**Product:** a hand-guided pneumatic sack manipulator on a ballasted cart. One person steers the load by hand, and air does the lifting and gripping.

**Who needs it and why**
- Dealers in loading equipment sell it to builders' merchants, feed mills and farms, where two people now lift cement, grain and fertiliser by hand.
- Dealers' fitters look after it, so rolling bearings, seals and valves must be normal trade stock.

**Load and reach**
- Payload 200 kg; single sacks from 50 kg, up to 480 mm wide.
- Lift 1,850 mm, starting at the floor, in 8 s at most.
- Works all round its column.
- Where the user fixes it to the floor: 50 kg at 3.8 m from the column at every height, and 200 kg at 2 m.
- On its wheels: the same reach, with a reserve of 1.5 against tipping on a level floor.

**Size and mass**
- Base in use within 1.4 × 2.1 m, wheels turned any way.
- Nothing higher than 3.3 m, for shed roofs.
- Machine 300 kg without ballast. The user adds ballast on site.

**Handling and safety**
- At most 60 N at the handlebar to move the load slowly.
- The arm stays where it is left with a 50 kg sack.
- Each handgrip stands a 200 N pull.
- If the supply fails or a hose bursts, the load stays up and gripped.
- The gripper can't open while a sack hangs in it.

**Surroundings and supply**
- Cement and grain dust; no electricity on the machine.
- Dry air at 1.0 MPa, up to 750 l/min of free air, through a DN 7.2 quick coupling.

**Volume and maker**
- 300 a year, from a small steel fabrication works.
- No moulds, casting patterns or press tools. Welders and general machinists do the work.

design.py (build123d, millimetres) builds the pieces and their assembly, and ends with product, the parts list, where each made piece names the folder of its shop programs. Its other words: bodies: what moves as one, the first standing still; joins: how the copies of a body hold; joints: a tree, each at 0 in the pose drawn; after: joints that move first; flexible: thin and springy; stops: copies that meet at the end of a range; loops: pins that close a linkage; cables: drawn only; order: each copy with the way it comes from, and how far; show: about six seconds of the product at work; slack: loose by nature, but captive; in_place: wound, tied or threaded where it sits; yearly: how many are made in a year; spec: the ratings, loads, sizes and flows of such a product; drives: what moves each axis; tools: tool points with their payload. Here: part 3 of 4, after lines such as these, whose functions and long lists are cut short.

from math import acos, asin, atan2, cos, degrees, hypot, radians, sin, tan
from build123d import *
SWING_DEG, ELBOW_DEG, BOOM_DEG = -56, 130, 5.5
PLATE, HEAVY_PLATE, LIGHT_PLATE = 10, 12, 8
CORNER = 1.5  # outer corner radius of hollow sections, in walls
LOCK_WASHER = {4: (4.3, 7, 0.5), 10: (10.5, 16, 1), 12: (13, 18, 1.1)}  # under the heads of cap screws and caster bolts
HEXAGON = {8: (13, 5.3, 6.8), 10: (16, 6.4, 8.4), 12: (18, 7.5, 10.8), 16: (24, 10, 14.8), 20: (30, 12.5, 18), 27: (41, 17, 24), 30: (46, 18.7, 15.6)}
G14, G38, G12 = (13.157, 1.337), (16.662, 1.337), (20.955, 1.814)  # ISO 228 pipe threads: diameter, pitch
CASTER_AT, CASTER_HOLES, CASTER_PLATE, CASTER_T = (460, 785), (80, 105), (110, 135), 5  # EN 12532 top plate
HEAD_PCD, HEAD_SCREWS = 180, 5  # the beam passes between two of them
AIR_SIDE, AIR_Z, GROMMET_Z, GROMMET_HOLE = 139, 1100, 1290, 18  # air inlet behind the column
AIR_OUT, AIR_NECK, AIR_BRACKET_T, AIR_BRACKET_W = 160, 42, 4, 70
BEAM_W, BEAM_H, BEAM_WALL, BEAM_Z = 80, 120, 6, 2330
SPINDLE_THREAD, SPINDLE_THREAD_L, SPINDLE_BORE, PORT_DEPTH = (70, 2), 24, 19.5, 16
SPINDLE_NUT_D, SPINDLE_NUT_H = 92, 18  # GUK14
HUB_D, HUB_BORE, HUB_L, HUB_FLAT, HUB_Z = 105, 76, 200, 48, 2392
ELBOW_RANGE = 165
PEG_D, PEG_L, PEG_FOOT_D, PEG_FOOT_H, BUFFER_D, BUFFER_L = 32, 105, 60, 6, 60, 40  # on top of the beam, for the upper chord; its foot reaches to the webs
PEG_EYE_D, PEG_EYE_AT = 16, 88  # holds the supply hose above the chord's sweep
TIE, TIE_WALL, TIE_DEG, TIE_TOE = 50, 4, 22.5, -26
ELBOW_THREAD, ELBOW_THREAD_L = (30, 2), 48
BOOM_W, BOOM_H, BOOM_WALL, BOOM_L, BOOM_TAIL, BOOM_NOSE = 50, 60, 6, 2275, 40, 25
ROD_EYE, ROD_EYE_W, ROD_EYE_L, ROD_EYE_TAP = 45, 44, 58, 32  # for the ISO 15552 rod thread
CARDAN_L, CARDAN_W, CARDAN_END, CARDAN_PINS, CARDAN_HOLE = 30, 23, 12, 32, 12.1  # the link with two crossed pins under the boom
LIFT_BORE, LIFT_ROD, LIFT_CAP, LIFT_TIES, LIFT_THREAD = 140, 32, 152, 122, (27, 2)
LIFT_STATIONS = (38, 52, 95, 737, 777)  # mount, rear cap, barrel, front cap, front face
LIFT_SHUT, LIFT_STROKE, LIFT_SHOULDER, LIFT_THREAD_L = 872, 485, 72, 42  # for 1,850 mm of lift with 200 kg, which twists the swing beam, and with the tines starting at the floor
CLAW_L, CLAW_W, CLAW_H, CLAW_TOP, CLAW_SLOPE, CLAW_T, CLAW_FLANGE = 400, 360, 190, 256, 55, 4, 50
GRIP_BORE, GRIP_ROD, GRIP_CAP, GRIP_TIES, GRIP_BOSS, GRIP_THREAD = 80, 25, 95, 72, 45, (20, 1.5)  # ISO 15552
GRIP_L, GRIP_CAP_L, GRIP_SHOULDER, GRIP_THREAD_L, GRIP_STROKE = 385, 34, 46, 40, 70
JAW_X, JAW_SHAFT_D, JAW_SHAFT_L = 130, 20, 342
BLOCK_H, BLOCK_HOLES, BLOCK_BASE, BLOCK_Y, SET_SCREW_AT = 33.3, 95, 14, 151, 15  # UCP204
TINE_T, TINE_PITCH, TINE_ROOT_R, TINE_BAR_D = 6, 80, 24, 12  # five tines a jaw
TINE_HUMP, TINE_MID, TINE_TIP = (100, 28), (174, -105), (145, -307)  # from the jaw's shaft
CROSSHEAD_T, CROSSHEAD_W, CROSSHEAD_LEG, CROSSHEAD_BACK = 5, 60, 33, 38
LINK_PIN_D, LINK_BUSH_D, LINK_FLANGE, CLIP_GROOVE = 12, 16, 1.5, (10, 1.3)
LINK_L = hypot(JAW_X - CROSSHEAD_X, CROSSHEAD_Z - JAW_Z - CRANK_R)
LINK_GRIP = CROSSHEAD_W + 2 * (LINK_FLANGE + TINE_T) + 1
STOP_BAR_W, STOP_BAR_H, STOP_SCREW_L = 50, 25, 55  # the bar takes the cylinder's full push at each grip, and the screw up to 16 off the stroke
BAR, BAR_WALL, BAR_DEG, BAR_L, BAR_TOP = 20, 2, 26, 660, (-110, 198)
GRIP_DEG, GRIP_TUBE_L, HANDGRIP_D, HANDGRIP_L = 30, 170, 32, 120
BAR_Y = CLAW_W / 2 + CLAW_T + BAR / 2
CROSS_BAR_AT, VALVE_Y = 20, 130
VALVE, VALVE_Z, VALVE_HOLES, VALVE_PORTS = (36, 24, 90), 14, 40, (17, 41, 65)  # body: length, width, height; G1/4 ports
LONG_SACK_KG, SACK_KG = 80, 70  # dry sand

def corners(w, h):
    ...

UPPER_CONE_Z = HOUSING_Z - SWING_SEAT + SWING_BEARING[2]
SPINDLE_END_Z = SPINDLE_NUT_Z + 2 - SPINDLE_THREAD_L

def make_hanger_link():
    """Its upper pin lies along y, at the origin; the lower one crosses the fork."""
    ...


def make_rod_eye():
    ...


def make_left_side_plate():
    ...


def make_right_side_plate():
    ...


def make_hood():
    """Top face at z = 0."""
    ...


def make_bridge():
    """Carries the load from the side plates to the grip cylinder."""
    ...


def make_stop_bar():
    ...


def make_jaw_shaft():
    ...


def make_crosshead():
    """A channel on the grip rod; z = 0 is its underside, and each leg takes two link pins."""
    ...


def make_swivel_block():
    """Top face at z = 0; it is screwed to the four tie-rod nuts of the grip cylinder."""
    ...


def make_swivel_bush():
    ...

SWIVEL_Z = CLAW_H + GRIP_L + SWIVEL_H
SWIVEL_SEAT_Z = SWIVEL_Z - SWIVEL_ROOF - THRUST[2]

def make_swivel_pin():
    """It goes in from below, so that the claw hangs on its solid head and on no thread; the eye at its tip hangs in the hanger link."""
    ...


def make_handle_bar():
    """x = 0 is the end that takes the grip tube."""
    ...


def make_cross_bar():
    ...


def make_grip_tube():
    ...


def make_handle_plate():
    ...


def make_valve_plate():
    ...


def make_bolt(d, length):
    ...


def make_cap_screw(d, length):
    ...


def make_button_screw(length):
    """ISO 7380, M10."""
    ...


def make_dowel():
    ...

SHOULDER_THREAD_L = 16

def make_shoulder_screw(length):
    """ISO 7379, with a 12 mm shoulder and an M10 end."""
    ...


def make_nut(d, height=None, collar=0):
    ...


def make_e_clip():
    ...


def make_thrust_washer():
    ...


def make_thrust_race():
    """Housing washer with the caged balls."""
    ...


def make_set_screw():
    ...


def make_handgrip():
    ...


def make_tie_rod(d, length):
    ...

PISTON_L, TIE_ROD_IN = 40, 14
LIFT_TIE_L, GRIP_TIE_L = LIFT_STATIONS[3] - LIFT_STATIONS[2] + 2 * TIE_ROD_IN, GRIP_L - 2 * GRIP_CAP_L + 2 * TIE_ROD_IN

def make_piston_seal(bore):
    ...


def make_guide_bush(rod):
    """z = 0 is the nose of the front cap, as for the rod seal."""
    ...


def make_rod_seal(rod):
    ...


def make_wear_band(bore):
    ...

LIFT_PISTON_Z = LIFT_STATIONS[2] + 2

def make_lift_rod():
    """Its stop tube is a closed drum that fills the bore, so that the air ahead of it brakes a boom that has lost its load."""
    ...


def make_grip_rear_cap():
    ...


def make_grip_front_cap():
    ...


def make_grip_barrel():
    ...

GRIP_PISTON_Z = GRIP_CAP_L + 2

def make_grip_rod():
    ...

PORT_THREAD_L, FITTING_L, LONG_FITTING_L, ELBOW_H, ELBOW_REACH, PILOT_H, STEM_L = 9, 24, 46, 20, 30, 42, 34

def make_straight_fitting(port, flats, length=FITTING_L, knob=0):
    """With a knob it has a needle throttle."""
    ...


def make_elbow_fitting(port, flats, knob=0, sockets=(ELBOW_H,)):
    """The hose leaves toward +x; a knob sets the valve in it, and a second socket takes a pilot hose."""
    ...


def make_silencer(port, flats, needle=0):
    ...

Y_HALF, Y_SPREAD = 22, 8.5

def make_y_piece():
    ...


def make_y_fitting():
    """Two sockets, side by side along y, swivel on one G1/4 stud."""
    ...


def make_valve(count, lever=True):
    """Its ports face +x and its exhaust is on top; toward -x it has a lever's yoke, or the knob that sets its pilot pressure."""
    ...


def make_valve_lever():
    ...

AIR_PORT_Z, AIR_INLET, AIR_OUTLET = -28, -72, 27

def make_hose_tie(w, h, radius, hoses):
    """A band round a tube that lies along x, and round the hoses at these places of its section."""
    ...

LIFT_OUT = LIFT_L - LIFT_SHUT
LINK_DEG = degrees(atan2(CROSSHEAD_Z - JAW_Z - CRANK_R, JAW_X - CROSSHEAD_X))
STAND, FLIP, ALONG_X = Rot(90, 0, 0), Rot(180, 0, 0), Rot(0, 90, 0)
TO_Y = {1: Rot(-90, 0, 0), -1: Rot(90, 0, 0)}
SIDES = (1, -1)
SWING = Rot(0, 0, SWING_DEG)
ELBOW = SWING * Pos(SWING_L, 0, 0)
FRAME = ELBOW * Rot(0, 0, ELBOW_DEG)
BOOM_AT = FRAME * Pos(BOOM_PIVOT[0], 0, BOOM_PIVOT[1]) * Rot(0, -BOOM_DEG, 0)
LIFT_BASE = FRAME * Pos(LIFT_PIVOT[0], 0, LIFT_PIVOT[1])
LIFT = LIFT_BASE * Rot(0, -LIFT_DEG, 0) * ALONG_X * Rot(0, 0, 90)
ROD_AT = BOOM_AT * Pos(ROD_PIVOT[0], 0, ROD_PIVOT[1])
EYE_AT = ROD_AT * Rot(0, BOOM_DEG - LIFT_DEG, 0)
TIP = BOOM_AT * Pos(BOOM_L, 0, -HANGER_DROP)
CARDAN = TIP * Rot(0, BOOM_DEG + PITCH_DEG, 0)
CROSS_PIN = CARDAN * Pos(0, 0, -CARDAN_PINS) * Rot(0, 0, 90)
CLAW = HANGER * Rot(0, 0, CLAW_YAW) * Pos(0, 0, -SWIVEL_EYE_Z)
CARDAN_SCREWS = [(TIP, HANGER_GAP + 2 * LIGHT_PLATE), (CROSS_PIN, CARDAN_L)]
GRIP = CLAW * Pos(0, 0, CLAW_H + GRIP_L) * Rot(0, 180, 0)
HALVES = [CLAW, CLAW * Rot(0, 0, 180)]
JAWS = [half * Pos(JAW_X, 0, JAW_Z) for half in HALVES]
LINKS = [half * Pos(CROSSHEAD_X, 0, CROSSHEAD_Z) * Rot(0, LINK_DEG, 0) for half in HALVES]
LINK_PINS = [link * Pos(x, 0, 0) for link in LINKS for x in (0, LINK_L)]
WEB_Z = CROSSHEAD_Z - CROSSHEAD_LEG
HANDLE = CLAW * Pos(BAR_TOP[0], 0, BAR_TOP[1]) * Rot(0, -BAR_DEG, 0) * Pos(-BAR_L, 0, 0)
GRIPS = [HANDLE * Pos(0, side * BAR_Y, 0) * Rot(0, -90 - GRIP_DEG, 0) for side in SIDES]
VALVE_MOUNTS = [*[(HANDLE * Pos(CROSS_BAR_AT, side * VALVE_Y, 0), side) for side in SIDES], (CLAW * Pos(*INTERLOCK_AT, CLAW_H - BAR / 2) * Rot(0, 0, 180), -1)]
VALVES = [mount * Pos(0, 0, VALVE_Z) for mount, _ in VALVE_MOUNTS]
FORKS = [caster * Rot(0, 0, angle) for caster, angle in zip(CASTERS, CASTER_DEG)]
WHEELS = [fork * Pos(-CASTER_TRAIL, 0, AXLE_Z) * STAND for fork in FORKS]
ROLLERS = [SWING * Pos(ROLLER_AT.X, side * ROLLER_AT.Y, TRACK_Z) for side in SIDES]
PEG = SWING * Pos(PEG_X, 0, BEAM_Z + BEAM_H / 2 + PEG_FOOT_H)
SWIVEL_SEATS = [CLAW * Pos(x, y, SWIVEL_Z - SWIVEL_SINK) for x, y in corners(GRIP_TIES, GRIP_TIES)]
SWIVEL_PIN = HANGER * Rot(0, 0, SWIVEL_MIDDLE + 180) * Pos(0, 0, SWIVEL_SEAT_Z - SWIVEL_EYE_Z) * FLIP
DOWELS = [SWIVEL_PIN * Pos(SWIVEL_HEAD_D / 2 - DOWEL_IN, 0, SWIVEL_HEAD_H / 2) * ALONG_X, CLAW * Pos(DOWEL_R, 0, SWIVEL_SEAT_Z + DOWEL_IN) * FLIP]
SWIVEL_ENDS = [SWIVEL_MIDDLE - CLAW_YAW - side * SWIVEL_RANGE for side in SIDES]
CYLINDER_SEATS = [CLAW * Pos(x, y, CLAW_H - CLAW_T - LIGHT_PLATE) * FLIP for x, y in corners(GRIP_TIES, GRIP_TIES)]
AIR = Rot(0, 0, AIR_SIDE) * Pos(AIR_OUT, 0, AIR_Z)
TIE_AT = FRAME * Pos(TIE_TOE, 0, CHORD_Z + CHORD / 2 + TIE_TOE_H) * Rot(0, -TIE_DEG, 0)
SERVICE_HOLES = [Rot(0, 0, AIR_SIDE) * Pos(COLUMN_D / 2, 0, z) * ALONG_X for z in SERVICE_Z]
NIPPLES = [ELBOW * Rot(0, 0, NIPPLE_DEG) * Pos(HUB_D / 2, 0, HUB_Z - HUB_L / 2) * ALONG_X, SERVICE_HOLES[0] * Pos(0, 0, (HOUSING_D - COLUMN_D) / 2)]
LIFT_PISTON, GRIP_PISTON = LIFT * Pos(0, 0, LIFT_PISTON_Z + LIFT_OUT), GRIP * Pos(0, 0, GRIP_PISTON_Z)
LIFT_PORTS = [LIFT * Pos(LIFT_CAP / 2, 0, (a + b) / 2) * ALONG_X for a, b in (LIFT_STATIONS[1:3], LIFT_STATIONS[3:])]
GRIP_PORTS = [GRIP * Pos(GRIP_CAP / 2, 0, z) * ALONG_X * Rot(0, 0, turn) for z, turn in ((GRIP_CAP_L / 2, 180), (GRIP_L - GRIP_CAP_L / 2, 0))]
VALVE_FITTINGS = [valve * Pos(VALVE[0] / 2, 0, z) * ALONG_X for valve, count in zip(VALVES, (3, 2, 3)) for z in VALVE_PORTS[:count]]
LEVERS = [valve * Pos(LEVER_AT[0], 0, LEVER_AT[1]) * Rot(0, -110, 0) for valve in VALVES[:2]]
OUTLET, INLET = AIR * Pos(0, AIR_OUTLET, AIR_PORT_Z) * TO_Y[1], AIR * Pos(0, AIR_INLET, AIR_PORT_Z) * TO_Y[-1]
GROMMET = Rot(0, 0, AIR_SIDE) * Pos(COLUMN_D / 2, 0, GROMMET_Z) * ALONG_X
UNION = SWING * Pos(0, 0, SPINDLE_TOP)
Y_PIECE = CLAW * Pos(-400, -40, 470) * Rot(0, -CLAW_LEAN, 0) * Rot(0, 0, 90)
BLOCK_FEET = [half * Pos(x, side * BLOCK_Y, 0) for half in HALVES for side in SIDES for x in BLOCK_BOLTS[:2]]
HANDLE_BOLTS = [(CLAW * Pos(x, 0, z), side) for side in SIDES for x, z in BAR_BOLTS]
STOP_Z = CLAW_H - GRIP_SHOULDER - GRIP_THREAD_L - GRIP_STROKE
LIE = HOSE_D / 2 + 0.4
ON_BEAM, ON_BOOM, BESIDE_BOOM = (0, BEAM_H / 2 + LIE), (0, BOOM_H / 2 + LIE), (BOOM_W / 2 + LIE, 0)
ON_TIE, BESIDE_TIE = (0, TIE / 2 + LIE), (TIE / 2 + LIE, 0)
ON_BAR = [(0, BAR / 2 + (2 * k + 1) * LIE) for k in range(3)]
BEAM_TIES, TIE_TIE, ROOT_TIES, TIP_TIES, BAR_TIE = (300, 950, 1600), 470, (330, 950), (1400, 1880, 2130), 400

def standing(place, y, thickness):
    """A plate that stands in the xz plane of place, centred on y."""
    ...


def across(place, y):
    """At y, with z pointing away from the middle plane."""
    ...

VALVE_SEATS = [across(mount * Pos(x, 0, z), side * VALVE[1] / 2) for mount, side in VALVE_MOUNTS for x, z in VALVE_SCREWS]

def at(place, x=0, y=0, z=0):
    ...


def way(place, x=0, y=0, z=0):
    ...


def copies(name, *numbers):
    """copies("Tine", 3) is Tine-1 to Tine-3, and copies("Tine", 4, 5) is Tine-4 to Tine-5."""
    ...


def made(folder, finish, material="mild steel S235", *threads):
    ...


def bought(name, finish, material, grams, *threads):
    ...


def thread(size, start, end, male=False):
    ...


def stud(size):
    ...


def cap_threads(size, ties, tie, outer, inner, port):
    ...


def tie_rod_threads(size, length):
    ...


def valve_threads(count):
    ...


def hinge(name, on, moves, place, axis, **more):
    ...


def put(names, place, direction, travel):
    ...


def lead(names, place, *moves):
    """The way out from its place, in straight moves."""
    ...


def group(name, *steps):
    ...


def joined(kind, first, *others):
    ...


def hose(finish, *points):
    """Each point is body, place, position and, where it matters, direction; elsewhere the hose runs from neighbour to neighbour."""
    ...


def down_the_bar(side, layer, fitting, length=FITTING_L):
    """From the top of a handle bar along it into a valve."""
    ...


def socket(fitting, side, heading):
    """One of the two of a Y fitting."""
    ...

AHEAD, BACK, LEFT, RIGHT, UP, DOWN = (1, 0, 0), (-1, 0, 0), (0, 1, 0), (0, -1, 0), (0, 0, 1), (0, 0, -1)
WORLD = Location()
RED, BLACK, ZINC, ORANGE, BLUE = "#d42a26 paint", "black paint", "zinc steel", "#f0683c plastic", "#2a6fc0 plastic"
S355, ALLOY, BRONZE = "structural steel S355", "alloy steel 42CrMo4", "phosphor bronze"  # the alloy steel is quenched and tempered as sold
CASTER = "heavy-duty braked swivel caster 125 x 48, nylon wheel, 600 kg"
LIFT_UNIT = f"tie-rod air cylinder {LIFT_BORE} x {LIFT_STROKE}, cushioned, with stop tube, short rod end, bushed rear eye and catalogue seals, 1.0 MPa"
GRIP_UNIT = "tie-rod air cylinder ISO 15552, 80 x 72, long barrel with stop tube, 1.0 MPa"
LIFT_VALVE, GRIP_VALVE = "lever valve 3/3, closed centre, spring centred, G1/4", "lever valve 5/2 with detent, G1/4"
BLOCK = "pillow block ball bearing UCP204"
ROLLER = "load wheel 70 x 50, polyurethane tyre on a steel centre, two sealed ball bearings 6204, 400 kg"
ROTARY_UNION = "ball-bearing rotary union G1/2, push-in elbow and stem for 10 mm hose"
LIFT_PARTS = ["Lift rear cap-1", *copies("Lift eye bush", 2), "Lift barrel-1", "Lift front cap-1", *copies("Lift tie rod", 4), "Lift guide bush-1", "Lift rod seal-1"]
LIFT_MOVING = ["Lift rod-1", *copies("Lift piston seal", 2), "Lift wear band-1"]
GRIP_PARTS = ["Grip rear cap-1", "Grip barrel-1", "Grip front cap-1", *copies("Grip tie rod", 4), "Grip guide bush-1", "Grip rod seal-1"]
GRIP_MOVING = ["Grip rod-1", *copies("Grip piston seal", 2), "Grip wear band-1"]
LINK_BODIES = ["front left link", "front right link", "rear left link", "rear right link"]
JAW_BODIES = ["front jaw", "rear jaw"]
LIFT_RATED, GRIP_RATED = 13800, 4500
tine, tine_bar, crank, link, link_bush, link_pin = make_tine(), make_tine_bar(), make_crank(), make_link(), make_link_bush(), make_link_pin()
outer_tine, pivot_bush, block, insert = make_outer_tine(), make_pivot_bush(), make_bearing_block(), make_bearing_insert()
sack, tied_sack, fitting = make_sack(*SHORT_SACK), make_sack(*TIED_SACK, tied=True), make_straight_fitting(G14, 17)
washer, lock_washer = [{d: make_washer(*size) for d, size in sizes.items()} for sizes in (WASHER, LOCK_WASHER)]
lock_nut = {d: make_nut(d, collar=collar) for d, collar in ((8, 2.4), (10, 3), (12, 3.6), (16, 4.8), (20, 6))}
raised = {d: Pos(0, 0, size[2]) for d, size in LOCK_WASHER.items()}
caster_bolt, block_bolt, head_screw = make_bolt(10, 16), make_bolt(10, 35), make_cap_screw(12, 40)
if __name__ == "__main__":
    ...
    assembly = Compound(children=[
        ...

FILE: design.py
        LIFT_PISTON * make_lift_rod(),  # Lift rod-1
        *[LIFT_PISTON * Pos(0, 0, z) * make_piston_seal(LIFT_BORE) for z in (0, 26)],  # Lift piston seal
        LIFT_PISTON * make_wear_band(LIFT_BORE),  # Lift wear band-1
        EYE_AT * Pos(-ROD_EYE_L, 0, 0) * Rot(0, -90, 0) * make_nut(27, 13.5),  # Rod nut-1
        EYE_AT * STAND * make_rod_eye(),  # Rod eye-1
        LIFT_PORTS[0] * make_elbow_fitting(G12, 24, 16),  # Burst valve-1
        LIFT_PORTS[1] * make_silencer(G12, 24, 10),  # Cylinder vent-1

        CARDAN * make_hanger_link(),  # Hanger link-1
        across(TIP, -CARDAN_SCREWS[0][1] / 2) * make_shoulder_screw(CARDAN_SCREWS[0][1]),  # Hanger screw-1
        across(CROSS_PIN, -CARDAN_L / 2) * make_shoulder_screw(CARDAN_L),  # Cross screw-1
        SWIVEL_PIN * make_swivel_pin(),  # Swivel pin-1
        *[place * make_dowel() for place in DOWELS],  # Stop dowel
        CLAW * Pos(0, 0, SWIVEL_SEAT_Z) * make_thrust_washer(),  # Thrust washer-1
        CLAW * Pos(0, 0, SWIVEL_SEAT_Z) * make_thrust_race(),  # Thrust race-1
        CLAW * Pos(0, 0, SWIVEL_Z) * make_swivel_block(),  # Swivel block-1
        CLAW * Pos(0, 0, SWIVEL_Z) * make_swivel_bush(),  # Swivel bush-1
        *[seat * raised[10] * make_cap_screw(10, 45) for seat in SWIVEL_SEATS],  # Swivel screw
        GRIP * make_grip_rear_cap(),  # Grip rear cap-1
        GRIP * make_grip_barrel(),  # Grip barrel-1
        GRIP * make_grip_front_cap(),  # Grip front cap-1
        *[GRIP * Pos(x, y, GRIP_CAP_L - TIE_ROD_IN) * make_tie_rod(10, GRIP_TIE_L) for x, y in corners(GRIP_TIES, GRIP_TIES)],  # Grip tie rod
        GRIP * Pos(0, 0, GRIP_L + 20) * make_guide_bush(GRIP_ROD),  # Grip guide bush-1
        GRIP * Pos(0, 0, GRIP_L + 20) * make_rod_seal(GRIP_ROD),  # Grip rod seal-1
        GRIP_PISTON * make_grip_rod(),  # Grip rod-1
        *[GRIP_PISTON * Pos(0, 0, z) * make_piston_seal(GRIP_BORE) for z in (0, 26)],  # Grip piston seal
        GRIP_PISTON * make_wear_band(GRIP_BORE),  # Grip wear band-1
        GRIP_PORTS[0] * make_elbow_fitting(G38, 19, 12, (ELBOW_H, PILOT_H)),  # Lock valve-1
        GRIP_PORTS[1] * make_elbow_fitting(G38, 19, 12),  # Throttle-1
        *[seat * raised[10] * make_button_screw(30) for seat in CYLINDER_SEATS],  # Cylinder screw

        HALVES[0] * Pos(0, CLAW_W / 2, 0) * STAND * make_left_side_plate(),  # Left side plate-1
        HALVES[1] * Pos(0, CLAW_W / 2, 0) * STAND * make_right_side_plate(),  # Right side plate-1
        CLAW * Pos(0, 0, CLAW_H) * make_hood(),  # Hood-1
        CLAW * Pos(0, 0, CLAW_H - CLAW_T - LIGHT_PLATE) * make_bridge(),  # Bridge-1
        CLAW * Pos(0, 0, CLAW_T) * make_stop_bar(),  # Stop bar-1
        CLAW * Pos(0, 0, STOP_Z - STOP_SCREW_L) * FLIP * make_bolt(10, STOP_SCREW_L),  # Stop screw-1
        CLAW * Pos(0, 0, CLAW_T) * FLIP * make_nut(10),  # Stop nut-1
        CLAW * Pos(0, 0, WEB_Z) * make_crosshead(),  # Crosshead-1
        *[CLAW * Pos(0, 0, z) * make_nut(20, 10) for z in (WEB_Z + CROSSHEAD_T, WEB_Z - 10)],  # Crosshead nut
        *[standing(place, side * (CROSSHEAD_W / 2 + LINK_FLANGE + TINE_T / 2), TINE_T) * link for place in LINKS for side in SIDES],  # Link
        *[place * Pos(x, side * (CROSSHEAD_W / 2 + LINK_FLANGE), 0) * TO_Y[-side] * link_bush for place in LINKS for side in SIDES for x in (0, LINK_L)],  # Link bush
        *[across(pin, -LINK_GRIP / 2) * link_pin for pin in LINK_PINS],  # Link pin
        *[across(pin * Rot(0, -LINK_DEG, 0), LINK_GRIP / 2 + 0.05) * Rot(0, 0, 180) * make_e_clip() for pin in LINK_PINS],  # Clip
        *[jaw * STAND * make_jaw_shaft() for jaw in JAWS],  # Jaw shaft
        *[standing(jaw, side * (CROSSHEAD_W - TINE_T) / 2, TINE_T) * crank for jaw in JAWS for side in SIDES],  # Crank
        *[standing(jaw, k * TINE_PITCH, TINE_T) * tine for jaw in JAWS for k in (1, 0, -1)],  # Tine
        *[standing(jaw, side * 2 * TINE_PITCH, TINE_T) * outer_tine for jaw in JAWS for side in SIDES],  # Outer tine
        *[jaw * Pos(x, 0, z) * STAND * tine_bar for jaw in JAWS for x, z in (TINE_HUMP, TINE_MID)],  # Tine bar
        *[jaw * Pos(0, side * BLOCK_Y, 0) * block for jaw in JAWS for side in SIDES],  # Bearing block
        *[across(jaw, side * BLOCK_Y) * insert for jaw in JAWS for side in SIDES],  # Bearing insert
        *[across(jaw, side * BLOCK_Y) * Pos(JAW_SHAFT_D / 2 + 5.99, 0, SET_SCREW_AT) * ALONG_X * make_set_screw() for jaw in JAWS for side in SIDES],  # Set screw
        *[foot * Pos(0, 0, CLAW_T + BLOCK_BASE) * block_bolt for foot in BLOCK_FEET],  # Block bolt
        *[seat * lock_nut[10] for seat in (*[foot * FLIP for foot in BLOCK_FEET], *[across(pin, grip / 2) for pin, grip in CARDAN_SCREWS])],  # Lock nut M10

        *[standing(CLAW, side * (CLAW_W + CLAW_T) / 2, CLAW_T) * make_handle_plate() for side in SIDES],  # Handle plate
        *[across(place, side * (CLAW_W / 2 + CLAW_T)) * make_bolt(8, 20) for place, side in HANDLE_BOLTS],  # Handle bolt
        *[across(place, side * (CLAW_W / 2 - CLAW_T)) * FLIP * lock_nut[8] for place, side in HANDLE_BOLTS],  # Lock nut M8

        *[HANDLE * Pos(0, side * BAR_Y, 0) * make_handle_bar() for side in SIDES],  # Handle bar
        HANDLE * Pos(CROSS_BAR_AT, 0, 0) * Rot(0, 0, 90) * make_cross_bar(),  # Cross bar-1
        *[grip * make_grip_tube() for grip in GRIPS],  # Grip tube
        *[grip * Pos(0, 0, GRIP_TUBE_L - HANDGRIP_L) * make_handgrip() for grip in GRIPS],  # Handgrip
        *[standing(mount, -side * (VALVE[1] + CLAW_T) / 2, CLAW_T) * make_valve_plate() for mount, side in VALVE_MOUNTS],  # Valve plate
        VALVES[0] * make_valve(3),  # Grip valve-1
        LEVERS[0] * make_valve_lever(),  # Grip lever-1
        VALVES[1] * make_valve(2),  # Lift valve-1
        LEVERS[1] * make_valve_lever(),  # Lift lever-1
        VALVES[2] * make_valve(3, lever=False),  # Interlock valve-1
        *[seat * lock_washer[4] for seat in VALVE_SEATS],  # Lock washer M4
        *[seat * raised[4] * make_cap_screw(4, 30) for seat in VALVE_SEATS],  # Valve screw
        *[port * make_straight_fitting(G14, 17, LONG_FITTING_L) for port in VALVE_FITTINGS[:4:3]],  # Check valve
        *[VALVE_FITTINGS[k] * fitting for k in (1, 2, 5)],  # Push fitting
        *[port * make_y_fitting() for port in VALVE_FITTINGS[6:]],  # Y fitting
        VALVE_FITTINGS[4] * make_straight_fitting(G14, 17, LONG_FITTING_L, 24),  # Raising throttle-1
        Y_PIECE * make_y_piece(),  # Y piece-1
        *[valve * Pos(0, 0, VALVE[2]) * make_silencer(G14, 16) for valve in VALVES[::2]],  # Silencer
        VALVES[1] * Pos(0, 0, VALVE[2]) * make_silencer(G14, 16, 10),  # Lowering throttle-1
        HANDLE * Pos(BAR_TIE, BAR_Y, 0) * make_hose_tie(BAR, BAR, CORNER * BAR_WALL, ON_BAR),  # Left band-1
        HANDLE * Pos(BAR_TIE, -BAR_Y, 0) * make_hose_tie(BAR, BAR, CORNER * BAR_WALL, ON_BAR[:2]),  # Right band-1
    ])

product = {
    "name": "Pneumatic sack manipulator",
    "yearly": 300,
    "pieces": {
        "Side rail": made("side_rail", BLACK, S355), "Cross rail": made("cross_rail", BLACK, S355), "Deck": made("deck", BLACK), "Anchor plate": made("anchor_plate", BLACK, S355),
        "Caster pad": made("caster_pad", BLACK), "Push handle": made("push_handle", BLACK), "Handle foot": made("handle_foot", BLACK),
        "Foot plate": made("foot_plate", RED, S355), "Column": made("column", RED, S355), "Gusset": made("gusset", RED), "Top ring": made("top_ring", RED, S355),
        "Track ring": made("track_ring", RED), "Air bracket": made("air_bracket", RED), "Head flange": made("head_flange", RED, S355), "Head housing": made("head_housing", RED, S355),
        "Spindle": made("spindle", RED, S355), "Seal sleeve": made("seal_sleeve", "steel", "steel C45"),
        "Swing beam": made("swing_beam", RED, S355), "Post": made("post", RED, S355), "Strut": made("strut", RED, S355),
        "Fish plate": made("fish_plate", RED, S355), "Roller ear": made("roller_ear", RED, S355), "Roller eccentric": made("roller_eccentric", ZINC, "steel C45"),
        "Stop peg": made("stop_peg", RED, S355), "Elbow hub": made("elbow_hub", RED, S355), "Hub pad": made("hub_pad", RED, S355),
        "Upper chord": made("upper_chord", RED, S355), "Upright": made("upright", RED, S355), "Tie": made("tie", RED, S355), "Cheek": made("cheek", RED, S355),
        "Elbow shaft": made("elbow_shaft", RED, S355), "Stay spacer": made("stay_spacer", RED),
        "Stay boss": made("stay_boss", RED, S355), "Drag ring": made("drag_ring", "cork", "cork"), "Stay": made("stay", RED, S355),
        "Boom": made("boom", RED, S355), "Boom sleeve": made("boom_sleeve", RED, S355), "Rod lug": made("rod_lug", RED, S355), "Hanger lug": made("hanger_lug", RED, S355),
        "Pivot pin": made("pivot_pin", ZINC, ALLOY), "Rod pin": made("rod_pin", ZINC, ALLOY), "Pivot bush": made("pivot_bush", "bronze", BRONZE),
        "Rod eye": made("rod_eye", ZINC, "steel C45", thread(LIFT_THREAD, (-ROD_EYE_L, 0, 0), (ROD_EYE_TAP - ROD_EYE_L, 0, 0))),
        "Hanger link": made("hanger_link", ZINC, "steel C45"),
        "Swivel pin": made("swivel_pin", ZINC, ALLOY), "Swivel block": made("swivel_block", "black anodised", "aluminium 6061-T6"),
        "Swivel bush": made("swivel_bush", "bronze", BRONZE),
        "Left side plate": made("left_side_plate", RED), "Right side plate": made("right_side_plate", RED), "Hood": made("hood", RED), "Bridge": made("bridge", RED, S355),
        "Stop bar": made("stop_bar", RED, S355, thread((10, 1.5), (0, 0, 0), (0, 0, STOP_BAR_H))), "Crosshead": made("crosshead", ZINC),
        "Link": made("link", ZINC, S355), "Link bush": made("link_bush", "bronze", BRONZE),
        "Link pin": made("link_pin", ZINC, ALLOY), "Jaw shaft": made("jaw_shaft", RED, S355), "Crank": made("crank", RED, S355), "Tine": made("tine", RED, S355),
        "Outer tine": made("outer_tine", RED, S355), "Tine bar": made("tine_bar", RED, S355),
        "Handle plate": made("handle_plate", RED), "Handle bar": made("handle_bar", RED, S355), "Cross bar": made("cross_bar", RED, S355),
        "Grip tube": made("grip_tube", RED), "Valve plate": made("valve_plate", RED, S355),

        "Caster plate": bought(CASTER, ZINC, "steel", 700), "Caster fork": bought(CASTER, ZINC, "steel", 900), "Caster wheel": bought(CASTER, "#e9e4cc plastic", "PA6", 550),
        "Long sack": bought("woven ballast sack of sand, long", "#ddd5c8 fabric", "sand", 1000 * LONG_SACK_KG),
        "Sack": bought("woven ballast sack of sand, sewn", "#dedcd8 fabric", "sand", 1000 * SACK_KG),
        "Tied sack": bought("woven ballast sack of sand, tied", "#e4e4e6 fabric", "sand", 1000 * SACK_KG),
        "Yellow sack": bought("woven ballast sack of sand, tied, yellow", "#ecd76c fabric", "sand", 1000 * SACK_KG),
        "Rail plug": bought("ribbed plug for square tube 60 x 3", "black plastic", "LDPE", 14), "Frame plug": bought("ribbed plug for square tube 60 x 5", "black plastic", "LDPE", 14),
        "Upright plug": bought("ribbed plug for square tube 60 x 8", "black plastic", "LDPE", 14), "Boom plug": bought("ribbed plug for rectangular tube 60 x 50 x 6", "black plastic", "LDPE", 11),
        "Swing cup": bought("tapered roller bearing 32015", "steel", "steel", 290), "Swing cone": bought("tapered roller bearing 32015", "steel", "steel", 620),
        "Elbow cup": bought("tapered roller bearing 32912", "steel", "steel", 100), "Elbow cone": bought("tapered roller bearing 32912", "steel", "steel", 185),
        "Swing seal": bought("shaft seal 90 x 115 x 12", "black rubber", "rubber NBR", 70), "Elbow seal": bought("shaft seal 70 x 85 x 8", "black rubber", "rubber NBR", 24),
        "Spindle nut": bought("self-locking slotted nut GUK14, M70 x 2", ZINC, "steel", 340, thread(SPINDLE_THREAD, (0, 0, 0), (0, 0, SPINDLE_NUT_H))),
        "Elbow nut": bought("thin nut ISO 8675 M30 x 2", "blackened steel", "steel", 125, thread(ELBOW_THREAD, (0, 0, 0), (0, 0, HEXAGON[30][2]))),
        "Elbow washer": bought("washer 31 x 56 x 4", "blackened steel", "steel", 54),
        "Rod nut": bought("thin nut M27 x 2", ZINC, "steel", 90, thread(LIFT_THREAD, (0, 0, 0), (0, 0, 13.5))),
        "Roller": bought(ROLLER, "#f0dccb rubber", "TPU", 620), "Roller race": bought(ROLLER, "steel", "steel", 130),
        "Buffer": bought("rubber sleeve 31 x 60 x 40", "black rubber", "rubber NR", 90), "Stop dowel": bought("hardened dowel pin ISO 8734, 8 x 28", "steel", "steel", 11),
        **{f"Lock washer M{d}": bought("ribbed lock washer {} x {} x {}".format(*LOCK_WASHER[d]), ZINC, "spring steel", grams) for d, grams in ((4, 0.1), (10, 0.9), (12, 1))},
        "Grease nipple": bought("grease nipple DIN 71412 A, M6", ZINC, "steel", 3, thread((6, 1), (0, 0, 0), (0, 0, -5.5), True)),
        **{name: bought(f"shoulder screw ISO 7379, 12 x {grip}", "blackened steel", "steel", 25 + grip, thread((10, 1.5), (0, 0, -grip), (0, 0, -grip - SHOULDER_THREAD_L), True))
           for name, (_, grip) in zip(("Hanger screw", "Cross screw"), CARDAN_SCREWS)},
        "Thrust washer": bought("thrust ball bearing 51105", "steel", "steel", 18), "Thrust race": bought("thrust ball bearing 51105", "steel", "steel", 38),
        "Bearing block": bought(BLOCK, "dark grey paint", "cast iron", 520),
        "Bearing insert": bought(BLOCK, "steel", "steel", 130, thread((6, 1), (15, 0, SET_SCREW_AT), (JAW_SHAFT_D / 2, 0, SET_SCREW_AT))),
        "Handgrip": bought("rubber handgrip for 20 mm tube", "black rubber", "rubber EPDM", 70),

        "Lift rear cap": bought(LIFT_UNIT, "black paint", "aluminium", 3500, *cap_threads(LIFT_CAP, LIFT_TIES, (12, 1.75), *LIFT_STATIONS[1:3], G12)),
        "Lift front cap": bought(LIFT_UNIT, "black paint", "aluminium", 2150, *cap_threads(LIFT_CAP, LIFT_TIES, (12, 1.75), LIFT_STATIONS[4], LIFT_STATIONS[3], G12)),
        "Lift barrel": bought(LIFT_UNIT, "#e2e2e0 paint", "aluminium", 2750), "Lift tie rod": bought(LIFT_UNIT, ZINC, "steel", 610, *tie_rod_threads((12, 1.75), LIFT_TIE_L)),
        "Lift rod": bought(LIFT_UNIT, "chrome", "steel", 7400, thread(LIFT_THREAD, *[(0, 0, LIFT_SHUT - LIFT_SHOULDER - LIFT_PISTON_Z + z) for z in (0, LIFT_THREAD_L)], True)),
        "Lift piston seal": bought(LIFT_UNIT, "black rubber", "rubber NBR", 15), "Lift wear band": bought(LIFT_UNIT, "white plastic", "acetal (POM)", 14),
        "Lift guide bush": bought(LIFT_UNIT, "bronze", "bronze", 40), "Lift rod seal": bought(LIFT_UNIT, "green rubber", "TPU", 6), "Lift eye bush": bought(LIFT_UNIT, "bronze", "bronze", 49),
        "Grip rear cap": bought(GRIP_UNIT, "aluminium", "aluminium", 650, *cap_threads(GRIP_CAP, GRIP_TIES, (10, 1.5), 0, GRIP_CAP_L, G38)),
        "Grip front cap": bought(GRIP_UNIT, "aluminium", "aluminium", 700, *cap_threads(GRIP_CAP, GRIP_TIES, (10, 1.5), GRIP_L, GRIP_L - GRIP_CAP_L, G38)),
        "Grip barrel": bought(GRIP_UNIT, "#d9d5d3 paint", "aluminium", 800), "Grip tie rod": bought(GRIP_UNIT, ZINC, "steel", 210, *tie_rod_threads((10, 1.5), GRIP_TIE_L)),
        "Grip rod": bought(GRIP_UNIT, "chrome", "steel", 2000, thread(GRIP_THREAD, *[(0, 0, GRIP_L + GRIP_SHOULDER - GRIP_PISTON_Z + z) for z in (0, GRIP_THREAD_L)], True)),
        "Grip piston seal": bought(GRIP_UNIT, "black rubber", "rubber NBR", 8), "Grip wear band": bought(GRIP_UNIT, "white plastic", "acetal (POM)", 8),
        "Grip guide bush": bought(GRIP_UNIT, "bronze", "bronze", 32), "Grip rod seal": bought(GRIP_UNIT, "green rubber", "TPU", 5),

        "Air service unit": bought("air service unit G1/4: lockable exhausting shut-off, 40 micron filter, regulator to 1.0 MPa, gauge", "light grey paint", "aluminium", 750,
                                   thread((AIR_NECK, 1.5), (0, 0, 0), (0, 0, 16), True), thread(G14, (0, AIR_OUTLET, AIR_PORT_Z), (0, AIR_OUTLET - 11, AIR_PORT_Z)),
                                   thread(G14, (0, AIR_INLET, AIR_PORT_Z), (0, AIR_INLET + 11, AIR_PORT_Z))),
        "Panel nut": bought("panel nut M42 x 1.5", "black plastic", "PA6", 8, thread((AIR_NECK, 1.5), (0, 0, 0), (0, 0, 8))),
        "Inlet plug": bought("quick coupling plug DN 7.2, G1/4", "brass", "brass", 22, stud(G14)),
        "Push fitting": bought("push-in fitting G1/4 for 10 mm hose", "nickel", "brass", 24, stud(G14)),
        "Rotary union": bought(ROTARY_UNION, "nickel", "brass", 85, stud(G12)), "Union stem": bought(ROTARY_UNION, "nickel", "brass", 35),
        "Burst valve": bought("hose-burst valve with push-in elbow, G1/2 for 10 mm hose", "nickel", "brass", 95, stud(G12)),
        "Check valve": bought("push-in non-return valve G1/4 for 10 mm hose, free toward the thread", "nickel", "brass", 42, stud(G14)),
        "Raising throttle": bought("straight one-way throttle G1/4 for 10 mm hose, free toward the thread", "black plastic", "brass", 48, stud(G14)),
        "Lowering throttle": bought("exhaust throttle with silencer G1/4", "brass", "brass", 24, stud(G14)),
        "Throttle": bought("one-way throttle elbow G3/8 for 10 mm hose", "black plastic", "brass", 60, stud(G38)),
        "Lock valve": bought("pilot-operated check valve with throttle, elbow G3/8, for 10 mm hose and pilot hose", "black plastic", "brass", 110, stud(G38)),
        "Interlock valve": bought("pressure-operated valve 3/2, normally open, G1/4, pilot adjustable from 0.1 to 0.6 MPa", "dark grey paint", "aluminium", 200, *valve_threads(3)),
        "Y fitting": bought("swivel push-in Y fitting G1/4 for 10 mm hose", "black plastic", "brass", 45, stud(G14)),
        "Cylinder vent": bought("one-way exhaust throttle with silencer G1/2, free inward", "brass", "brass", 75, stud(G12)), "Silencer": bought("sintered silencer G1/4", "brass", "brass", 16, stud(G14)),
        "Y piece": bought("push-in Y connector for 10 mm hose", "black plastic", "PBT", 25),
        "Grommet": bought("grommet for 10 mm hose, 18 mm hole", "black rubber", "rubber EPDM", 3), "Service plug": bought("blanking grommet for 32 mm hole", "black rubber", "rubber EPDM", 12),
        "Lift valve": bought(LIFT_VALVE, "dark grey paint", "aluminium", 190, *valve_threads(2)), "Lift lever": bought(LIFT_VALVE, "black plastic", "steel", 25),
        "Grip valve": bought(GRIP_VALVE, "dark grey paint", "aluminium", 190, *valve_threads(3)), "Grip lever": bought(GRIP_VALVE, "black plastic", "steel", 25),
        **{name: {**bought(f"nylon cable tie 6 x {length}", "#e8d9d4 plastic", "PA6", length / 100), "flexible": True}
           for name, length in (("Beam band", 450), ("Tie band", 300), ("Boom band", 250), ("Twin band", 300), ("Left band", 200), ("Right band", 160))},

        **{name: {"bought": size} for name, size in (
            ("Caster bolt", "ISO4017 M10x16"), ("Foot bolt", "ISO4017 M16x65"), ("Stay bolt", "ISO4017 M16x110"), ("Roller bolt", "ISO4017 M12x110"),
            ("Stop screw", f"ISO4017 M10x{STOP_SCREW_L}"), ("Block bolt", "ISO4017 M10x35"), ("Handle bolt", "ISO4017 M8x20"), ("Head screw", "ISO4762 M12x40"), ("Swivel screw", "ISO4762 M10x45"),
            ("Cylinder screw", "ISO7380 M10x30"), ("Valve screw", "ISO4762 M4x30"), ("Set screw", "ISO4026 M6x6"), ("Stop nut", "ISO4032 M10"), ("Crosshead nut", "ISO4035 M20x1.5"),
            ("Clip", "DIN6799 10"), *[(f"Washer M{d}", f"ISO7089 M{d}") for d in (16, 20)], *[(f"Lock nut M{d}", f"ISO7040 M{d}") for d in (8, 10, 12, 16, 20)])},
    },
    "bodies": {
        "cart": ["Deck-1"],
        "swing arm": ["Spindle-1", "Seal sleeve-1", "Spindle nut-1", "Rotary union-1", *copies("Swing cone", 2), "Swing beam-1", "Post-1", "Strut-1", *copies("Fish plate", 2),
                      *copies("Roller ear", 4), *copies("Roller eccentric", 2), *copies("Roller race", 2), *copies("Roller bolt", 2), *copies("Lock nut M12", 2), "Stop peg-1", "Buffer-1", "Elbow hub-1",
                      "Hub pad-1", "Grease nipple-1", *copies("Elbow cup", 2), *copies("Elbow seal", 2), *copies("Beam band", 3)],
        "outer frame": ["Upper chord-1", "Upright-1", "Tie-1", *copies("Cheek", 2), "Elbow shaft-1", *copies("Elbow cone", 2), "Stay boss-1", "Drag ring-1", *copies("Stay", 2), "Elbow washer-1",
                        "Stay spacer-1", *copies("Elbow nut", 2), "Stay bolt-1", "Washer M16-5", "Lock nut M16-5", "Frame plug-1", "Upright plug-1", *copies("Pivot pin", 2), *copies("Washer M20", 2),
                        *copies("Lock nut M20", 2), "Tie band-1"],
        "boom": ["Boom-1", "Boom sleeve-1", *copies("Pivot bush", 2), *copies("Rod lug", 2), *copies("Hanger lug", 2), "Boom plug-1", "Rod pin-1", "Washer M20-3", "Lock nut M20-3",
                 "Hanger screw-1", "Lock nut M10-9", *copies("Boom band", 2), *copies("Twin band", 3)],
        "lift cylinder": [*LIFT_PARTS, "Burst valve-1", "Cylinder vent-1"],
        "lift rod": [*LIFT_MOVING, "Rod nut-1", "Rod eye-1", *copies("Pivot bush", 3, 4)],
        "hanger link": ["Hanger link-1", "Cross screw-1", "Lock nut M10-10"],
        "hanger": ["Swivel pin-1", "Thrust washer-1", "Stop dowel-1"],
        "claw": ["Hood-1", "Left side plate-1", "Right side plate-1", "Bridge-1", "Stop bar-1", "Stop screw-1", "Stop nut-1", *GRIP_PARTS, "Lock valve-1", "Throttle-1", "Stop dowel-2",
                 *copies("Cylinder screw", 4), "Swivel block-1", "Swivel bush-1", "Thrust race-1", *copies("Swivel screw", 4), *copies("Bearing block", 4), *copies("Block bolt", 8),
                 *copies("Lock nut M10", 8), *copies("Handle plate", 2), *copies("Handle bolt", 4), *copies("Lock nut M8", 4), *copies("Handle bar", 2), "Cross bar-1",
                 *copies("Grip tube", 2), *copies("Handgrip", 2), *copies("Valve plate", 3), "Grip valve-1", "Lift valve-1", "Interlock valve-1", *copies("Valve screw", 6),
                 *copies("Push fitting", 2, 4), *copies("Y fitting", 2), *copies("Silencer", 2),
                 *copies("Lock washer M10", 17, 24), *copies("Lock washer M4", 6), *copies("Check valve", 2), "Raising throttle-1", "Lowering throttle-1", "Left band-1", "Right band-1"],
        "grip rod": [*GRIP_MOVING, "Crosshead-1", *copies("Crosshead nut", 2), "Link pin-1", "Link pin-3", "Clip-1", "Clip-3"],
        **{body: [f"Jaw shaft-{k}", *copies("Crank", 2 * k - 1, 2 * k), *copies("Tine", 3 * k - 2, 3 * k), *copies("Outer tine", 2 * k - 1, 2 * k), *copies("Tine bar", 2 * k - 1, 2 * k),
                  *copies("Bearing insert", 2 * k - 1, 2 * k), *copies("Set screw", 2 * k - 1, 2 * k), f"Link pin-{2 * k}", f"Clip-{2 * k}"] for k, body in enumerate(JAW_BODIES, 1)},
        **{body: [f"Link-{k}", *copies("Link bush", 2 * k - 1, 2 * k)] for k, body in enumerate(LINK_BODIES, 1)},
        "lift lever": ["Lift lever-1"], "grip lever": ["Grip lever-1"], "splitter": ["Y piece-1"], "union stem": ["Union stem-1"],
        **{f"roller {k}": [f"Roller-{k}"] for k in (1, 2)},
        **{f"caster {k}": [f"Caster fork-{k}"] for k in range(1, 5)},
        **{f"wheel {k}": [f"Caster wheel-{k}"] for k in range(1, 5)},
    },
    # All welds are MIG fillets or flare grooves, in S235 and S355 only
    "joins": [
        *[join for rail in copies("Side rail", 2) for join in joined("weld", rail, *copies("Cross rail", 4), "Deck-1")],
        *joined("weld", "Deck-1", *copies("Cross rail", 4), "Anchor plate-1", *copies("Handle foot", 2)), *joined("weld", "Anchor plate-1", *copies("Cross rail", 3, 4)),
        *joined("weld", "Push handle-1", *copies("Handle foot", 2)),
        *joined("weld", "Side rail-1", "Caster pad-1", "Caster pad-3"), *joined("weld", "Side rail-2", "Caster pad-2", "Caster pad-4"),
        *joined("weld", "Cross rail-1", "Caster pad-3", "Caster pad-4"), *joined("weld", "Cross rail-2", "Caster pad-1", "Caster pad-2"),
        *joined("press", "Side rail-1", "Rail plug-1", "Rail plug-3"), *joined("press", "Side rail-2", "Rail plug-2", "Rail plug-4"),
        *[[name, "Deck-1", "rests"] for name in ("Long sack-1", *copies("Sack", 3))],
        ["Tied sack-1", "Sack-1", "rests"], ["Tied sack-2", "Sack-3", "rests"], ["Yellow sack-1", "Sack-2", "rests"],
        *joined("weld", "Column-1", "Foot plate-1", "Top ring-1", "Air bracket-1", *copies("Track ring", 2), *copies("Gusset", 4)), *joined("weld", "Foot plate-1", *copies("Gusset", 4)),
        *joined("snap", "Column-1", "Grommet-1", *copies("Service plug", 2)), ["Head housing-1", "Head flange-1", "weld"], *joined("press", "Head housing-1", *copies("Swing cup", 2), *copies("Swing seal", 2)),
        ["Swing cone-1", "Spindle-1", "press"], *joined("weld", "Swing beam-1", "Spindle-1", "Post-1", "Hub pad-1", "Stop peg-1", *copies("Fish plate", 2)),
        *joined("weld", "Post-1", "Strut-1", *copies("Roller ear", 4)), *joined("weld", "Strut-1", *copies("Fish plate", 2)), *joined("weld", "Hub pad-1", "Elbow hub-1", *copies("Fish plate", 2)),
        ["Buffer-1", "Stop peg-1", "press"], *joined("press", "Elbow hub-1", *copies("Elbow cup", 2), *copies("Elbow seal", 2)), ["Elbow cone-1", "Elbow shaft-1", "press"],
        *joined("weld", "Upper chord-1", "Elbow shaft-1", "Upright-1", "Tie-1"), *joined("weld", "Upright-1", "Tie-1", "Stay spacer-1", *copies("Cheek", 2)), *joined("weld", "Stay boss-1", *copies("Stay", 2)),
        ["Frame plug-1", "Upper chord-1", "press"], ["Upright plug-1", "Upright-1", "press"], ["Boom plug-1", "Boom-1", "press"], ["Drag ring-1", "Stay boss-1", "glue"],
        *joined("weld", "Boom-1", "Boom sleeve-1", *copies("Rod lug", 2), *copies("Hanger lug", 2)),
        *joined("press", "Boom sleeve-1", *copies("Pivot bush", 2)), *joined("press", "Rod eye-1", *copies("Pivot bush", 3, 4)),
        *joined("press", "Swivel block-1", "Swivel bush-1", "Stop dowel-2"), ["Stop dowel-1", "Swivel pin-1", "press"], ["Valve plate-3", "Hood-1", "weld"],
        *[join for plate in ("Left side plate-1", "Right side plate-1") for join in joined("weld", plate, "Hood-1", "Bridge-1", "Stop bar-1")], ["Bridge-1", "Hood-1", "weld"],
        *[[f"Link bush-{k}", f"Link-{(k + 1) // 2}", "press"] for k in range(1, 9)], *[[f"Clip-{k}", f"Link pin-{k}", "snap"] for k in range(1, 5)],
        *[[f"Crank-{k}", f"Jaw shaft-{(k + 1) // 2}", "weld"] for k in range(1, 5)],
        *[join for k in (1, 2) for tine in copies("Tine", 3 * k - 2, 3 * k) for join in joined("weld", tine, f"Jaw shaft-{k}", *copies("Tine bar", 2 * k - 1, 2 * k))],
        *[join for k in (1, 2) for tine in copies("Outer tine", 2 * k - 1, 2 * k) for join in joined("weld", tine, *copies("Tine bar", 2 * k - 1, 2 * k))],
        *[join for k in (1, 2) for join in joined("weld", f"Handle bar-{k}", f"Handle plate-{k}", f"Grip tube-{k}", "Cross bar-1")], *joined("weld", "Cross bar-1", *copies("Valve plate", 2)),
        *[[f"Handgrip-{k}", f"Grip tube-{k}", "press"] for k in (1, 2)],
        *joined("tie", "Swing beam-1", *copies("Beam band", 3)), ["Tie band-1", "Tie-1", "tie"], *joined("tie", "Boom-1", *copies("Boom band", 2), *copies("Twin band", 3)),
        ["Left band-1", "Handle bar-1", "tie"], ["Right band-1", "Handle bar-2", "tie"],
    ],
    "joints": [
        hinge("swing", "cart", "swing arm", Pos(0, 0, UPPER_CONE_Z), UP, holds_by="hand"),
        hinge("elbow", "swing arm", "outer frame", ELBOW * Pos(0, 0, HUB_Z - HUB_L / 2), UP, range=[-ELBOW_RANGE - ELBOW_DEG, ELBOW_RANGE - ELBOW_DEG], holds_by=["Drag ring-1", "Elbow hub-1"]),
        hinge("union", "swing arm", "union stem", UNION, UP),
        hinge("boom", "outer frame", "boom", BOOM_AT, RIGHT),
        hinge("cylinder pivot", "outer frame", "lift cylinder", LIFT_BASE, RIGHT),
        {"name": "lift", "type": "slide", "on": "lift cylinder", "moves": "lift rod", "at": at(LIFT, z=LIFT_STATIONS[4]), "axis": way(LIFT, *UP), "range": [-LIFT_OUT, LIFT_STROKE - LIFT_OUT],
         "after": {"swing": 0, "elbow": 0}},
        hinge("hanger pitch", "boom", "hanger link", TIP, RIGHT, range=[-40, 82], holds_by="hand"),
        hinge("hanger roll", "hanger link", "hanger", CROSS_PIN, RIGHT, range=[-67, 67], holds_by="hand"),
        hinge("swivel", "hanger", "claw", CLAW * Pos(0, 0, SWIVEL_Z), UP, range=SWIVEL_ENDS, holds_by="hand"),
        {"name": "grip", "type": "slide", "on": "claw", "moves": "grip rod", "at": at(CLAW, z=CLAW_H), "axis": way(CLAW, *DOWN), "range": [0, GRIP_STROKE]},
        *[hinge(body, "claw", body, jaw, LEFT) for body, jaw in zip(JAW_BODIES, JAWS)],
        *[hinge(body, "grip rod", body, LINKS[k // 2] * Pos(0, SIDES[k % 2] * CROSSHEAD_W / 2, 0), LEFT) for k, body in enumerate(LINK_BODIES)],
        hinge("grip lever", "claw", "grip lever", LEVERS[0], LEFT, range=[-15, 15], holds_by=["Grip lever-1", "Grip valve-1"]),
        hinge("lift lever", "claw", "lift lever", LEVERS[1], LEFT, range=[-15, 15], holds_by=["Lift lever-1", "Lift valve-1"]),
        {"name": "splitter", "type": "ball", "on": "claw", "moves": "splitter", "at": at(Y_PIECE, z=Y_HALF), "axis": way(Y_PIECE, *UP), "slack": True},  # it hangs in the hoses
        *[hinge(f"roller {k}", "swing arm", f"roller {k}", roller, UP) for k, roller in enumerate(ROLLERS, 1)],
        *[hinge(f"caster {k}", "cart", f"caster {k}", fork * Pos(0, 0, -20), UP) for k, fork in enumerate(FORKS, 1)],
        *[hinge(f"wheel {k}", f"caster {k}", f"wheel {k}", wheel, UP) for k, wheel in enumerate(WHEELS, 1)],
    ],
    "stops": [
        {"joint": "elbow", "at": ELBOW_RANGE - ELBOW_DEG, "between": ["Upper chord-1", "Buffer-1"]}, {"joint": "elbow", "at": -ELBOW_RANGE - ELBOW_DEG, "between": ["Upper chord-1", "Buffer-1"]},
        {"joint": "lift", "at": -LIFT_OUT, "between": ["Lift rod-1", "Lift rear cap-1"]}, {"joint": "lift", "at": LIFT_STROKE - LIFT_OUT, "between": ["Lift rod-1", "Lift front cap-1"]},
        *[{"joint": "swivel", "at": end, "between": copies("Stop dowel", 2)} for end in SWIVEL_ENDS],
        {"joint": "grip", "at": 0, "between": ["Grip rod-1", "Grip rear cap-1"]}, {"joint": "grip", "at": GRIP_STROKE, "between": ["Grip rod-1", "Stop screw-1"]},
    ],
    "loops": [
        {"between": ["lift rod", "boom"], "at": at(ROD_AT), "axis": way(ROD_AT, *LEFT)},
        *[{"between": [body, JAW_BODIES[k // 2]], "at": at(LINKS[k // 2], LINK_L, SIDES[k % 2] * CROSSHEAD_W / 2), "axis": way(LINKS[k // 2], *LEFT)} for k, body in enumerate(LINK_BODIES)],
    ],
    # Rated: the full bore at the regulator's 0.9 MPa. Peak: at 1.0 MPa, the limit of cylinders and regulator. Trapped air holds both rods.
    # At the top, 200 kg with claw and boom asks 12.0 kN (0.78 MPa) to hold, and about 13.2 kN (0.86 MPa) to rise against the seals and pins.
    "drives": [
        {"joint": "lift", "by": ["Lift barrel-1", "Lift rod-1"], "rated": LIFT_RATED, "peak": 15400, "speed": 70},
        {"joint": "grip", "by": ["Grip barrel-1", "Grip rod-1"], "rated": GRIP_RATED, "peak": 5000, "speed": 70},
    ],
    # On its seven sacks, at 1.5 times against tipping at any swing and lift, it takes 200 kg out to 1.0 m from the column, 100 kg to 1.3 m and 50 kg to 1.5 m.
    # The cart has no outriggers and the arm no reach stop: beyond 3.1 m to the side, the bare arm tips it.
    # For more, the column comes off the cart and is anchored to the floor by its foot's four holes: 200 kg to 2.3 m, 100 kg to 3.5 m and 50 kg to 5 m, which the spindle sets.
    # Once it is anchored, both rollers are set anew, with the empty arm stretched straight out, so that they stay within their rating.
    "tools": [{"on": "Stop bar-1", "at": at(CLAW, z=-150), "payload_kg": 200}],
    # Supply: dry air at 1.0 MPa from the receiver of a free-standing oil-free compressor to the inlet plug; nothing is electric.
    # It draws 650 l/min of free air while it lifts 200 kg at full speed, and some 30 l for each 50 kg sack that it raises by a metre.
    # Inlet plug > shut-off (the stop: it cuts and vents the supply) > filter > regulator > hose 1, up the column and the spindle > rotary union > hose 2 > Y piece.
    # Y piece > hose 3 > check valve > lift valve > raising throttle > hose 8 > upper Y fitting, at the interlock valve's pilot > hose 5 > burst valve > full bore of the lift cylinder.
    # Its rod side draws air freely and lets it out through the throttle in its vent, which brakes a boom whose sack has torn.
    # The boom sinks by its weight, as the lift valve lets the air out through the lowering throttle.
    # To close: Y piece > hose 4 > check valve > grip valve > hose 6 > lock valve > full bore of the grip cylinder, where the lock valve keeps the air, even if a hose fails.
    # To open: grip valve > hose 7 > interlock valve > lower Y fitting > hose 9 > throttle > rod side, and > hose 10 > the lock valve's pilot; exhaust through the silencers.
    # Above 0.2 MPa in the lift cylinder, a little more than the empty claw needs, the interlock valve shuts hose 7 and vents 9 and 10: the jaws open only once the load is set down.
    # If the supply is shut off or fails, the boom stays up and the jaws shut, and the lift lever can still set the load down.
    # Hose 2 runs through the stop peg's eye and crosses the elbow in a loop, clear of chord and tie at either fold
    "cables": [
        hose(ORANGE, ("cart", OUTLET, (0, 0, FITTING_L), UP), ("cart", AIR, (0, 100, 25), UP), ("cart", AIR, (25, 55, 140)), ("cart", GROMMET, (0, 0, 20), DOWN),
             ("cart", GROMMET, (0, 0, -30), DOWN), ("cart", WORLD, (0, 0, GROMMET_Z + 90), UP), ("cart", WORLD, (0, 0, SPINDLE_END_Z - 150), UP), ("union stem", UNION, (0, 0, -STEM_L), UP)),
        hose(ORANGE, ("swing arm", UNION, (ELBOW_REACH, 0, ELBOW_H), AHEAD),
             *[("swing arm", SWING, (x, 0, BEAM_Z + ON_BEAM[1]), AHEAD) for x in (BEAM_TIES[0] - 30, BEAM_TIES[2] + 30)],
             *[("swing arm", PEG, (x, 0, PEG_EYE_AT), AHEAD) for x in (-PEG_D / 2, PEG_D / 2)], ("swing arm", ELBOW, (-125, 0, 2536), (1, -0.1, 0.1)),
             ("outer frame", FRAME, (-5, -5, 2515), (0.2, -0.95, -0.2)), ("outer frame", FRAME, (120, -55, 2530), (1, 0.15, 0.35)),
             *[("outer frame", TIE_AT, (x, 0, LIE), AHEAD) for x in (330, TIE_TIE + 5)], ("outer frame", FRAME, (485, 50, 2684)), ("outer frame", FRAME, (620, 105, 2672)),
             ("boom", BOOM_AT, (190, 45, 39)), *[("boom", BOOM_AT, (x, *ON_BOOM), AHEAD) for x in (ROOT_TIES[0] - 20, TIP_TIES[2] + 60)], ("boom", BOOM_AT, (BOOM_L + 110, -25, 12)),
             ("claw", CLAW, (205, -30, 605)), ("claw", CLAW, (125, -115, 535)), ("claw", CLAW, (-60, -130, 515)), ("claw", CLAW, (-315, -65, 552)), ("splitter", Y_PIECE, (0, 0, Y_HALF), DOWN)),
        hose(ORANGE, ("splitter", Y_PIECE, (-Y_SPREAD, 0, -Y_HALF), DOWN), ("claw", CLAW, (-335, -90, 368)), ("claw", CLAW, (-190, -170, 320)), ("claw", CLAW, (-175, -BAR_Y, 235)),
             *down_the_bar(-1, 0, VALVE_FITTINGS[3], LONG_FITTING_L)),
        hose(ORANGE, ("splitter", Y_PIECE, (Y_SPREAD, 0, -Y_HALF), DOWN), ("claw", CLAW, (-340, 25, 368)), ("claw", CLAW, (-195, 160, 320)), ("claw", CLAW, (-175, BAR_Y, 235)),
             *down_the_bar(1, 0, VALVE_FITTINGS[0], LONG_FITTING_L)),
        hose(BLUE, ("lift cylinder", LIFT_PORTS[0], (ELBOW_REACH, 0, ELBOW_H), AHEAD), ("outer frame", FRAME, (560, 92, 2150)), ("outer frame", FRAME, (465, 62, 2215)),
             ("outer frame", FRAME, (400, 44, 2370)), ("outer frame", FRAME, (350, 42, 2500)),
             ("outer frame", TIE_AT, (TIE_TIE, BESIDE_TIE[0], -TIE / 2), AHEAD), ("outer frame", FRAME, (520, 80, 2645)), ("boom", FRAME, (680, 110, 2615)),
             *[("boom", FRAME, (x, 130, z)) for x, z in ((815, 2495), (870, 2340), (1000, 2250), (1200, 2275), (1420, 2355), (1600, 2475))], ("boom", BOOM_AT, (1180, 90, -45)),
             *[("boom", BOOM_AT, (x, *BESIDE_BOOM), AHEAD) for x in (TIP_TIES[0] - 20, TIP_TIES[2] + 40)], ("boom", BOOM_AT, (BOOM_L + 90, 30, -10)),
             *[("claw", CLAW, spot) for spot in ((85, 165, 690), (165, 115, 675), (110, 50, 662), (0, 62, 660), (-95, 75, 600), (-135, 105, 460), (-130, 114, 320))],
             socket(VALVE_FITTINGS[7], -1, DOWN)),
        hose(BLUE, ("claw", GRIP_PORTS[0], (ELBOW_REACH, 0, ELBOW_H), AHEAD), ("claw", CLAW, (-65, 50, 430)), ("claw", CLAW, (-105, 175, 305)), ("claw", CLAW, (-200, BAR_Y + 15, 225)),
             *down_the_bar(1, 1, VALVE_FITTINGS[1])),
        hose(BLUE, ("claw", VALVE_FITTINGS[5], (0, 0, FITTING_L), UP), ("claw", CLAW, (-130, 112, 214)), ("claw", CLAW, (-220, 155, 200)),
             *down_the_bar(1, 2, VALVE_FITTINGS[2])),
        hose(BLUE, socket(VALVE_FITTINGS[7], 1, UP), ("claw", CLAW, (-125, 55, 320)), ("claw", CLAW, (-125, -50, 385)), ("claw", CLAW, (-100, -150, 355)),
             ("claw", CLAW, (-135, -BAR_Y - 20, 265)), *down_the_bar(-1, 1, VALVE_FITTINGS[4], LONG_FITTING_L)),
        hose(BLUE, socket(VALVE_FITTINGS[6], 1, UP), ("claw", CLAW, (-140, 70, 238)), ("claw", CLAW, (-195, 0, 275)), ("claw", CLAW, (-125, -20, 335), (1, 0.1, 0)),
             ("claw", GRIP_PORTS[1], (ELBOW_REACH, 0, ELBOW_H), BACK)),
        hose(BLUE, socket(VALVE_FITTINGS[6], -1, UP), ("claw", CLAW, (-150, 105, 275)), ("claw", CLAW, (-150, 50, 400)), ("claw", GRIP_PORTS[0], (ELBOW_REACH, 0, PILOT_H), BACK)),
    ],
    "order": [
        {"put": ["Side rail-1"]}, put(copies("Cross rail", 4), WORLD, BACK, 40), put("Side rail-2", WORLD, BACK, 40), put("Deck-1", WORLD, UP, 40), put("Anchor plate-1", WORLD, DOWN, 70),
        put(copies("Caster pad", 4), WORLD, DOWN, 30), put(copies("Handle foot", 2), WORLD, UP, 20), put("Push handle-1", WORLD, UP, 40), put(copies("Rail plug", 2), WORLD, RIGHT, 20), put(copies("Rail plug", 3, 4), WORLD, LEFT, 20),
        *[put([f"Caster plate-{k}", f"Caster fork-{k}", f"Caster wheel-{k}"], WORLD, DOWN, 30) for k in range(1, 5)],

        *[lead(copies(name, 16)[k::4], WORLD, (0, 0, -18), (1.7 * x, 1.7 * y, 0), (0, 0, -100)) for name in ("Lock washer M10", "Caster bolt") for k, (x, y) in enumerate(corners(*CASTER_HOLES))],
        group("column", ["Foot plate-1"], put("Column-1", WORLD, UP, 40), put(copies("Gusset", 4), WORLD, UP, 40), *[put(ring, WORLD, UP, 340) for ring in copies("Track ring", 2)],
              put("Top ring-1", WORLD, UP, 40), put("Air bracket-1", AIR, AHEAD, 30)),
        put("@column", WORLD, UP, 60), lead(copies("Foot bolt", 4), WORLD, (0, 0, 190), (700, 0, 0)), put(copies("Washer M16", 4), WORLD, DOWN, 35), put(copies("Lock nut M16", 4), WORLD, DOWN, 35),
        put("Grommet-1", GROMMET, UP, 20),
        group("air unit", ["Air service unit-1"], put("Inlet plug-1", INLET, UP, 15), put("Push fitting-1", OUTLET, UP, 15)),
        put("@air unit", WORLD, DOWN, 75), put("Panel nut-1", WORLD, UP, 65),
        *[put(sack, WORLD, UP, 300) for sack in ("Long sack-1", *copies("Sack", 3), *copies("Tied sack", 2), "Yellow sack-1")],

        group("head", ["Head housing-1"], put("Head flange-1", WORLD, UP, 30), put("Swing cup-1", WORLD, UP, 45), put("Swing cup-2", WORLD, DOWN, 35),
              put("Swing cone-1", WORLD, UP, 45), put("Swing seal-1", WORLD, UP, 20), put("Swing cone-2", WORLD, DOWN, 45), put("Swing seal-2", WORLD, DOWN, 20)),
        group("hub", ["Elbow hub-1"], put("Hub pad-1", SWING, BACK, 20)),
        group("swing arm", ["Swing beam-1"], put("Spindle-1", SWING, BACK, 30), put("@hub", SWING, AHEAD, 30), put("Post-1", WORLD, DOWN, 30), put("Stop peg-1", WORLD, UP, 30),
              put("Strut-1", SWING, LEFT, 70), put(["Fish plate-1", *copies("Roller ear", 2)], SWING, LEFT, 30), put(["Fish plate-2", *copies("Roller ear", 3, 4)], SWING, RIGHT, 30),
              put("Buffer-1", WORLD, UP, 110), put("Grease nipple-1", NIPPLES[0], UP, 12), put("Elbow cup-1", WORLD, UP, 40), put("Elbow cup-2", WORLD, DOWN, 40),
              put("Elbow cone-2", WORLD, DOWN, 40), put("Elbow seal-2", WORLD, DOWN, 15), put("Elbow cone-1", WORLD, UP, 40), put("Elbow seal-1", WORLD, UP, 15),
              put("@head", WORLD, DOWN, 380), put("Seal sleeve-1", WORLD, DOWN, 50), put("Spindle nut-1", WORLD, DOWN, 30)),
        put("@swing arm", WORLD, UP, 400), put(copies("Lock washer M12", HEAD_SCREWS), WORLD, UP, 15), put(copies("Head screw", HEAD_SCREWS), WORLD, UP, 45),
        put(["Rotary union-1", "Union stem-1"], WORLD, UP, 50), put("Grease nipple-2", NIPPLES[1], UP, 60), put(copies("Service plug", 2), SERVICE_HOLES[0], UP, 20),
        *[step for k, side in enumerate(SIDES, 1)
          for step in (group(f"roller {k}", [f"Roller eccentric-{k}"], put([f"Roller-{k}", f"Roller race-{k}"], WORLD, DOWN, 60)), put(f"@roller {k}", SWING, (0, side, 0), 90))],
        put(copies("Roller bolt", 2), WORLD, UP, 125), put(copies("Lock nut M12", 2), WORLD, DOWN, 25),

        group("outer frame", ["Upper chord-1"], put("Elbow shaft-1", WORLD, DOWN, 70), put("Upright-1", FRAME, AHEAD, 30), put("Stay spacer-1", WORLD, DOWN, 45), put("Tie-1", WORLD, UP, 70),
              put("Cheek-1", FRAME, LEFT, 20), put("Cheek-2", FRAME, RIGHT, 20), put("Frame plug-1", FRAME, BACK, 20), put("Upright plug-1", WORLD, UP, 20)),
        put("@outer frame", WORLD, UP, 330),
        group("stay", ["Stay boss-1"], put("Stay-1", FRAME, LEFT, 20), put("Stay-2", FRAME, RIGHT, 20), put("Drag ring-1", WORLD, UP, 25)),
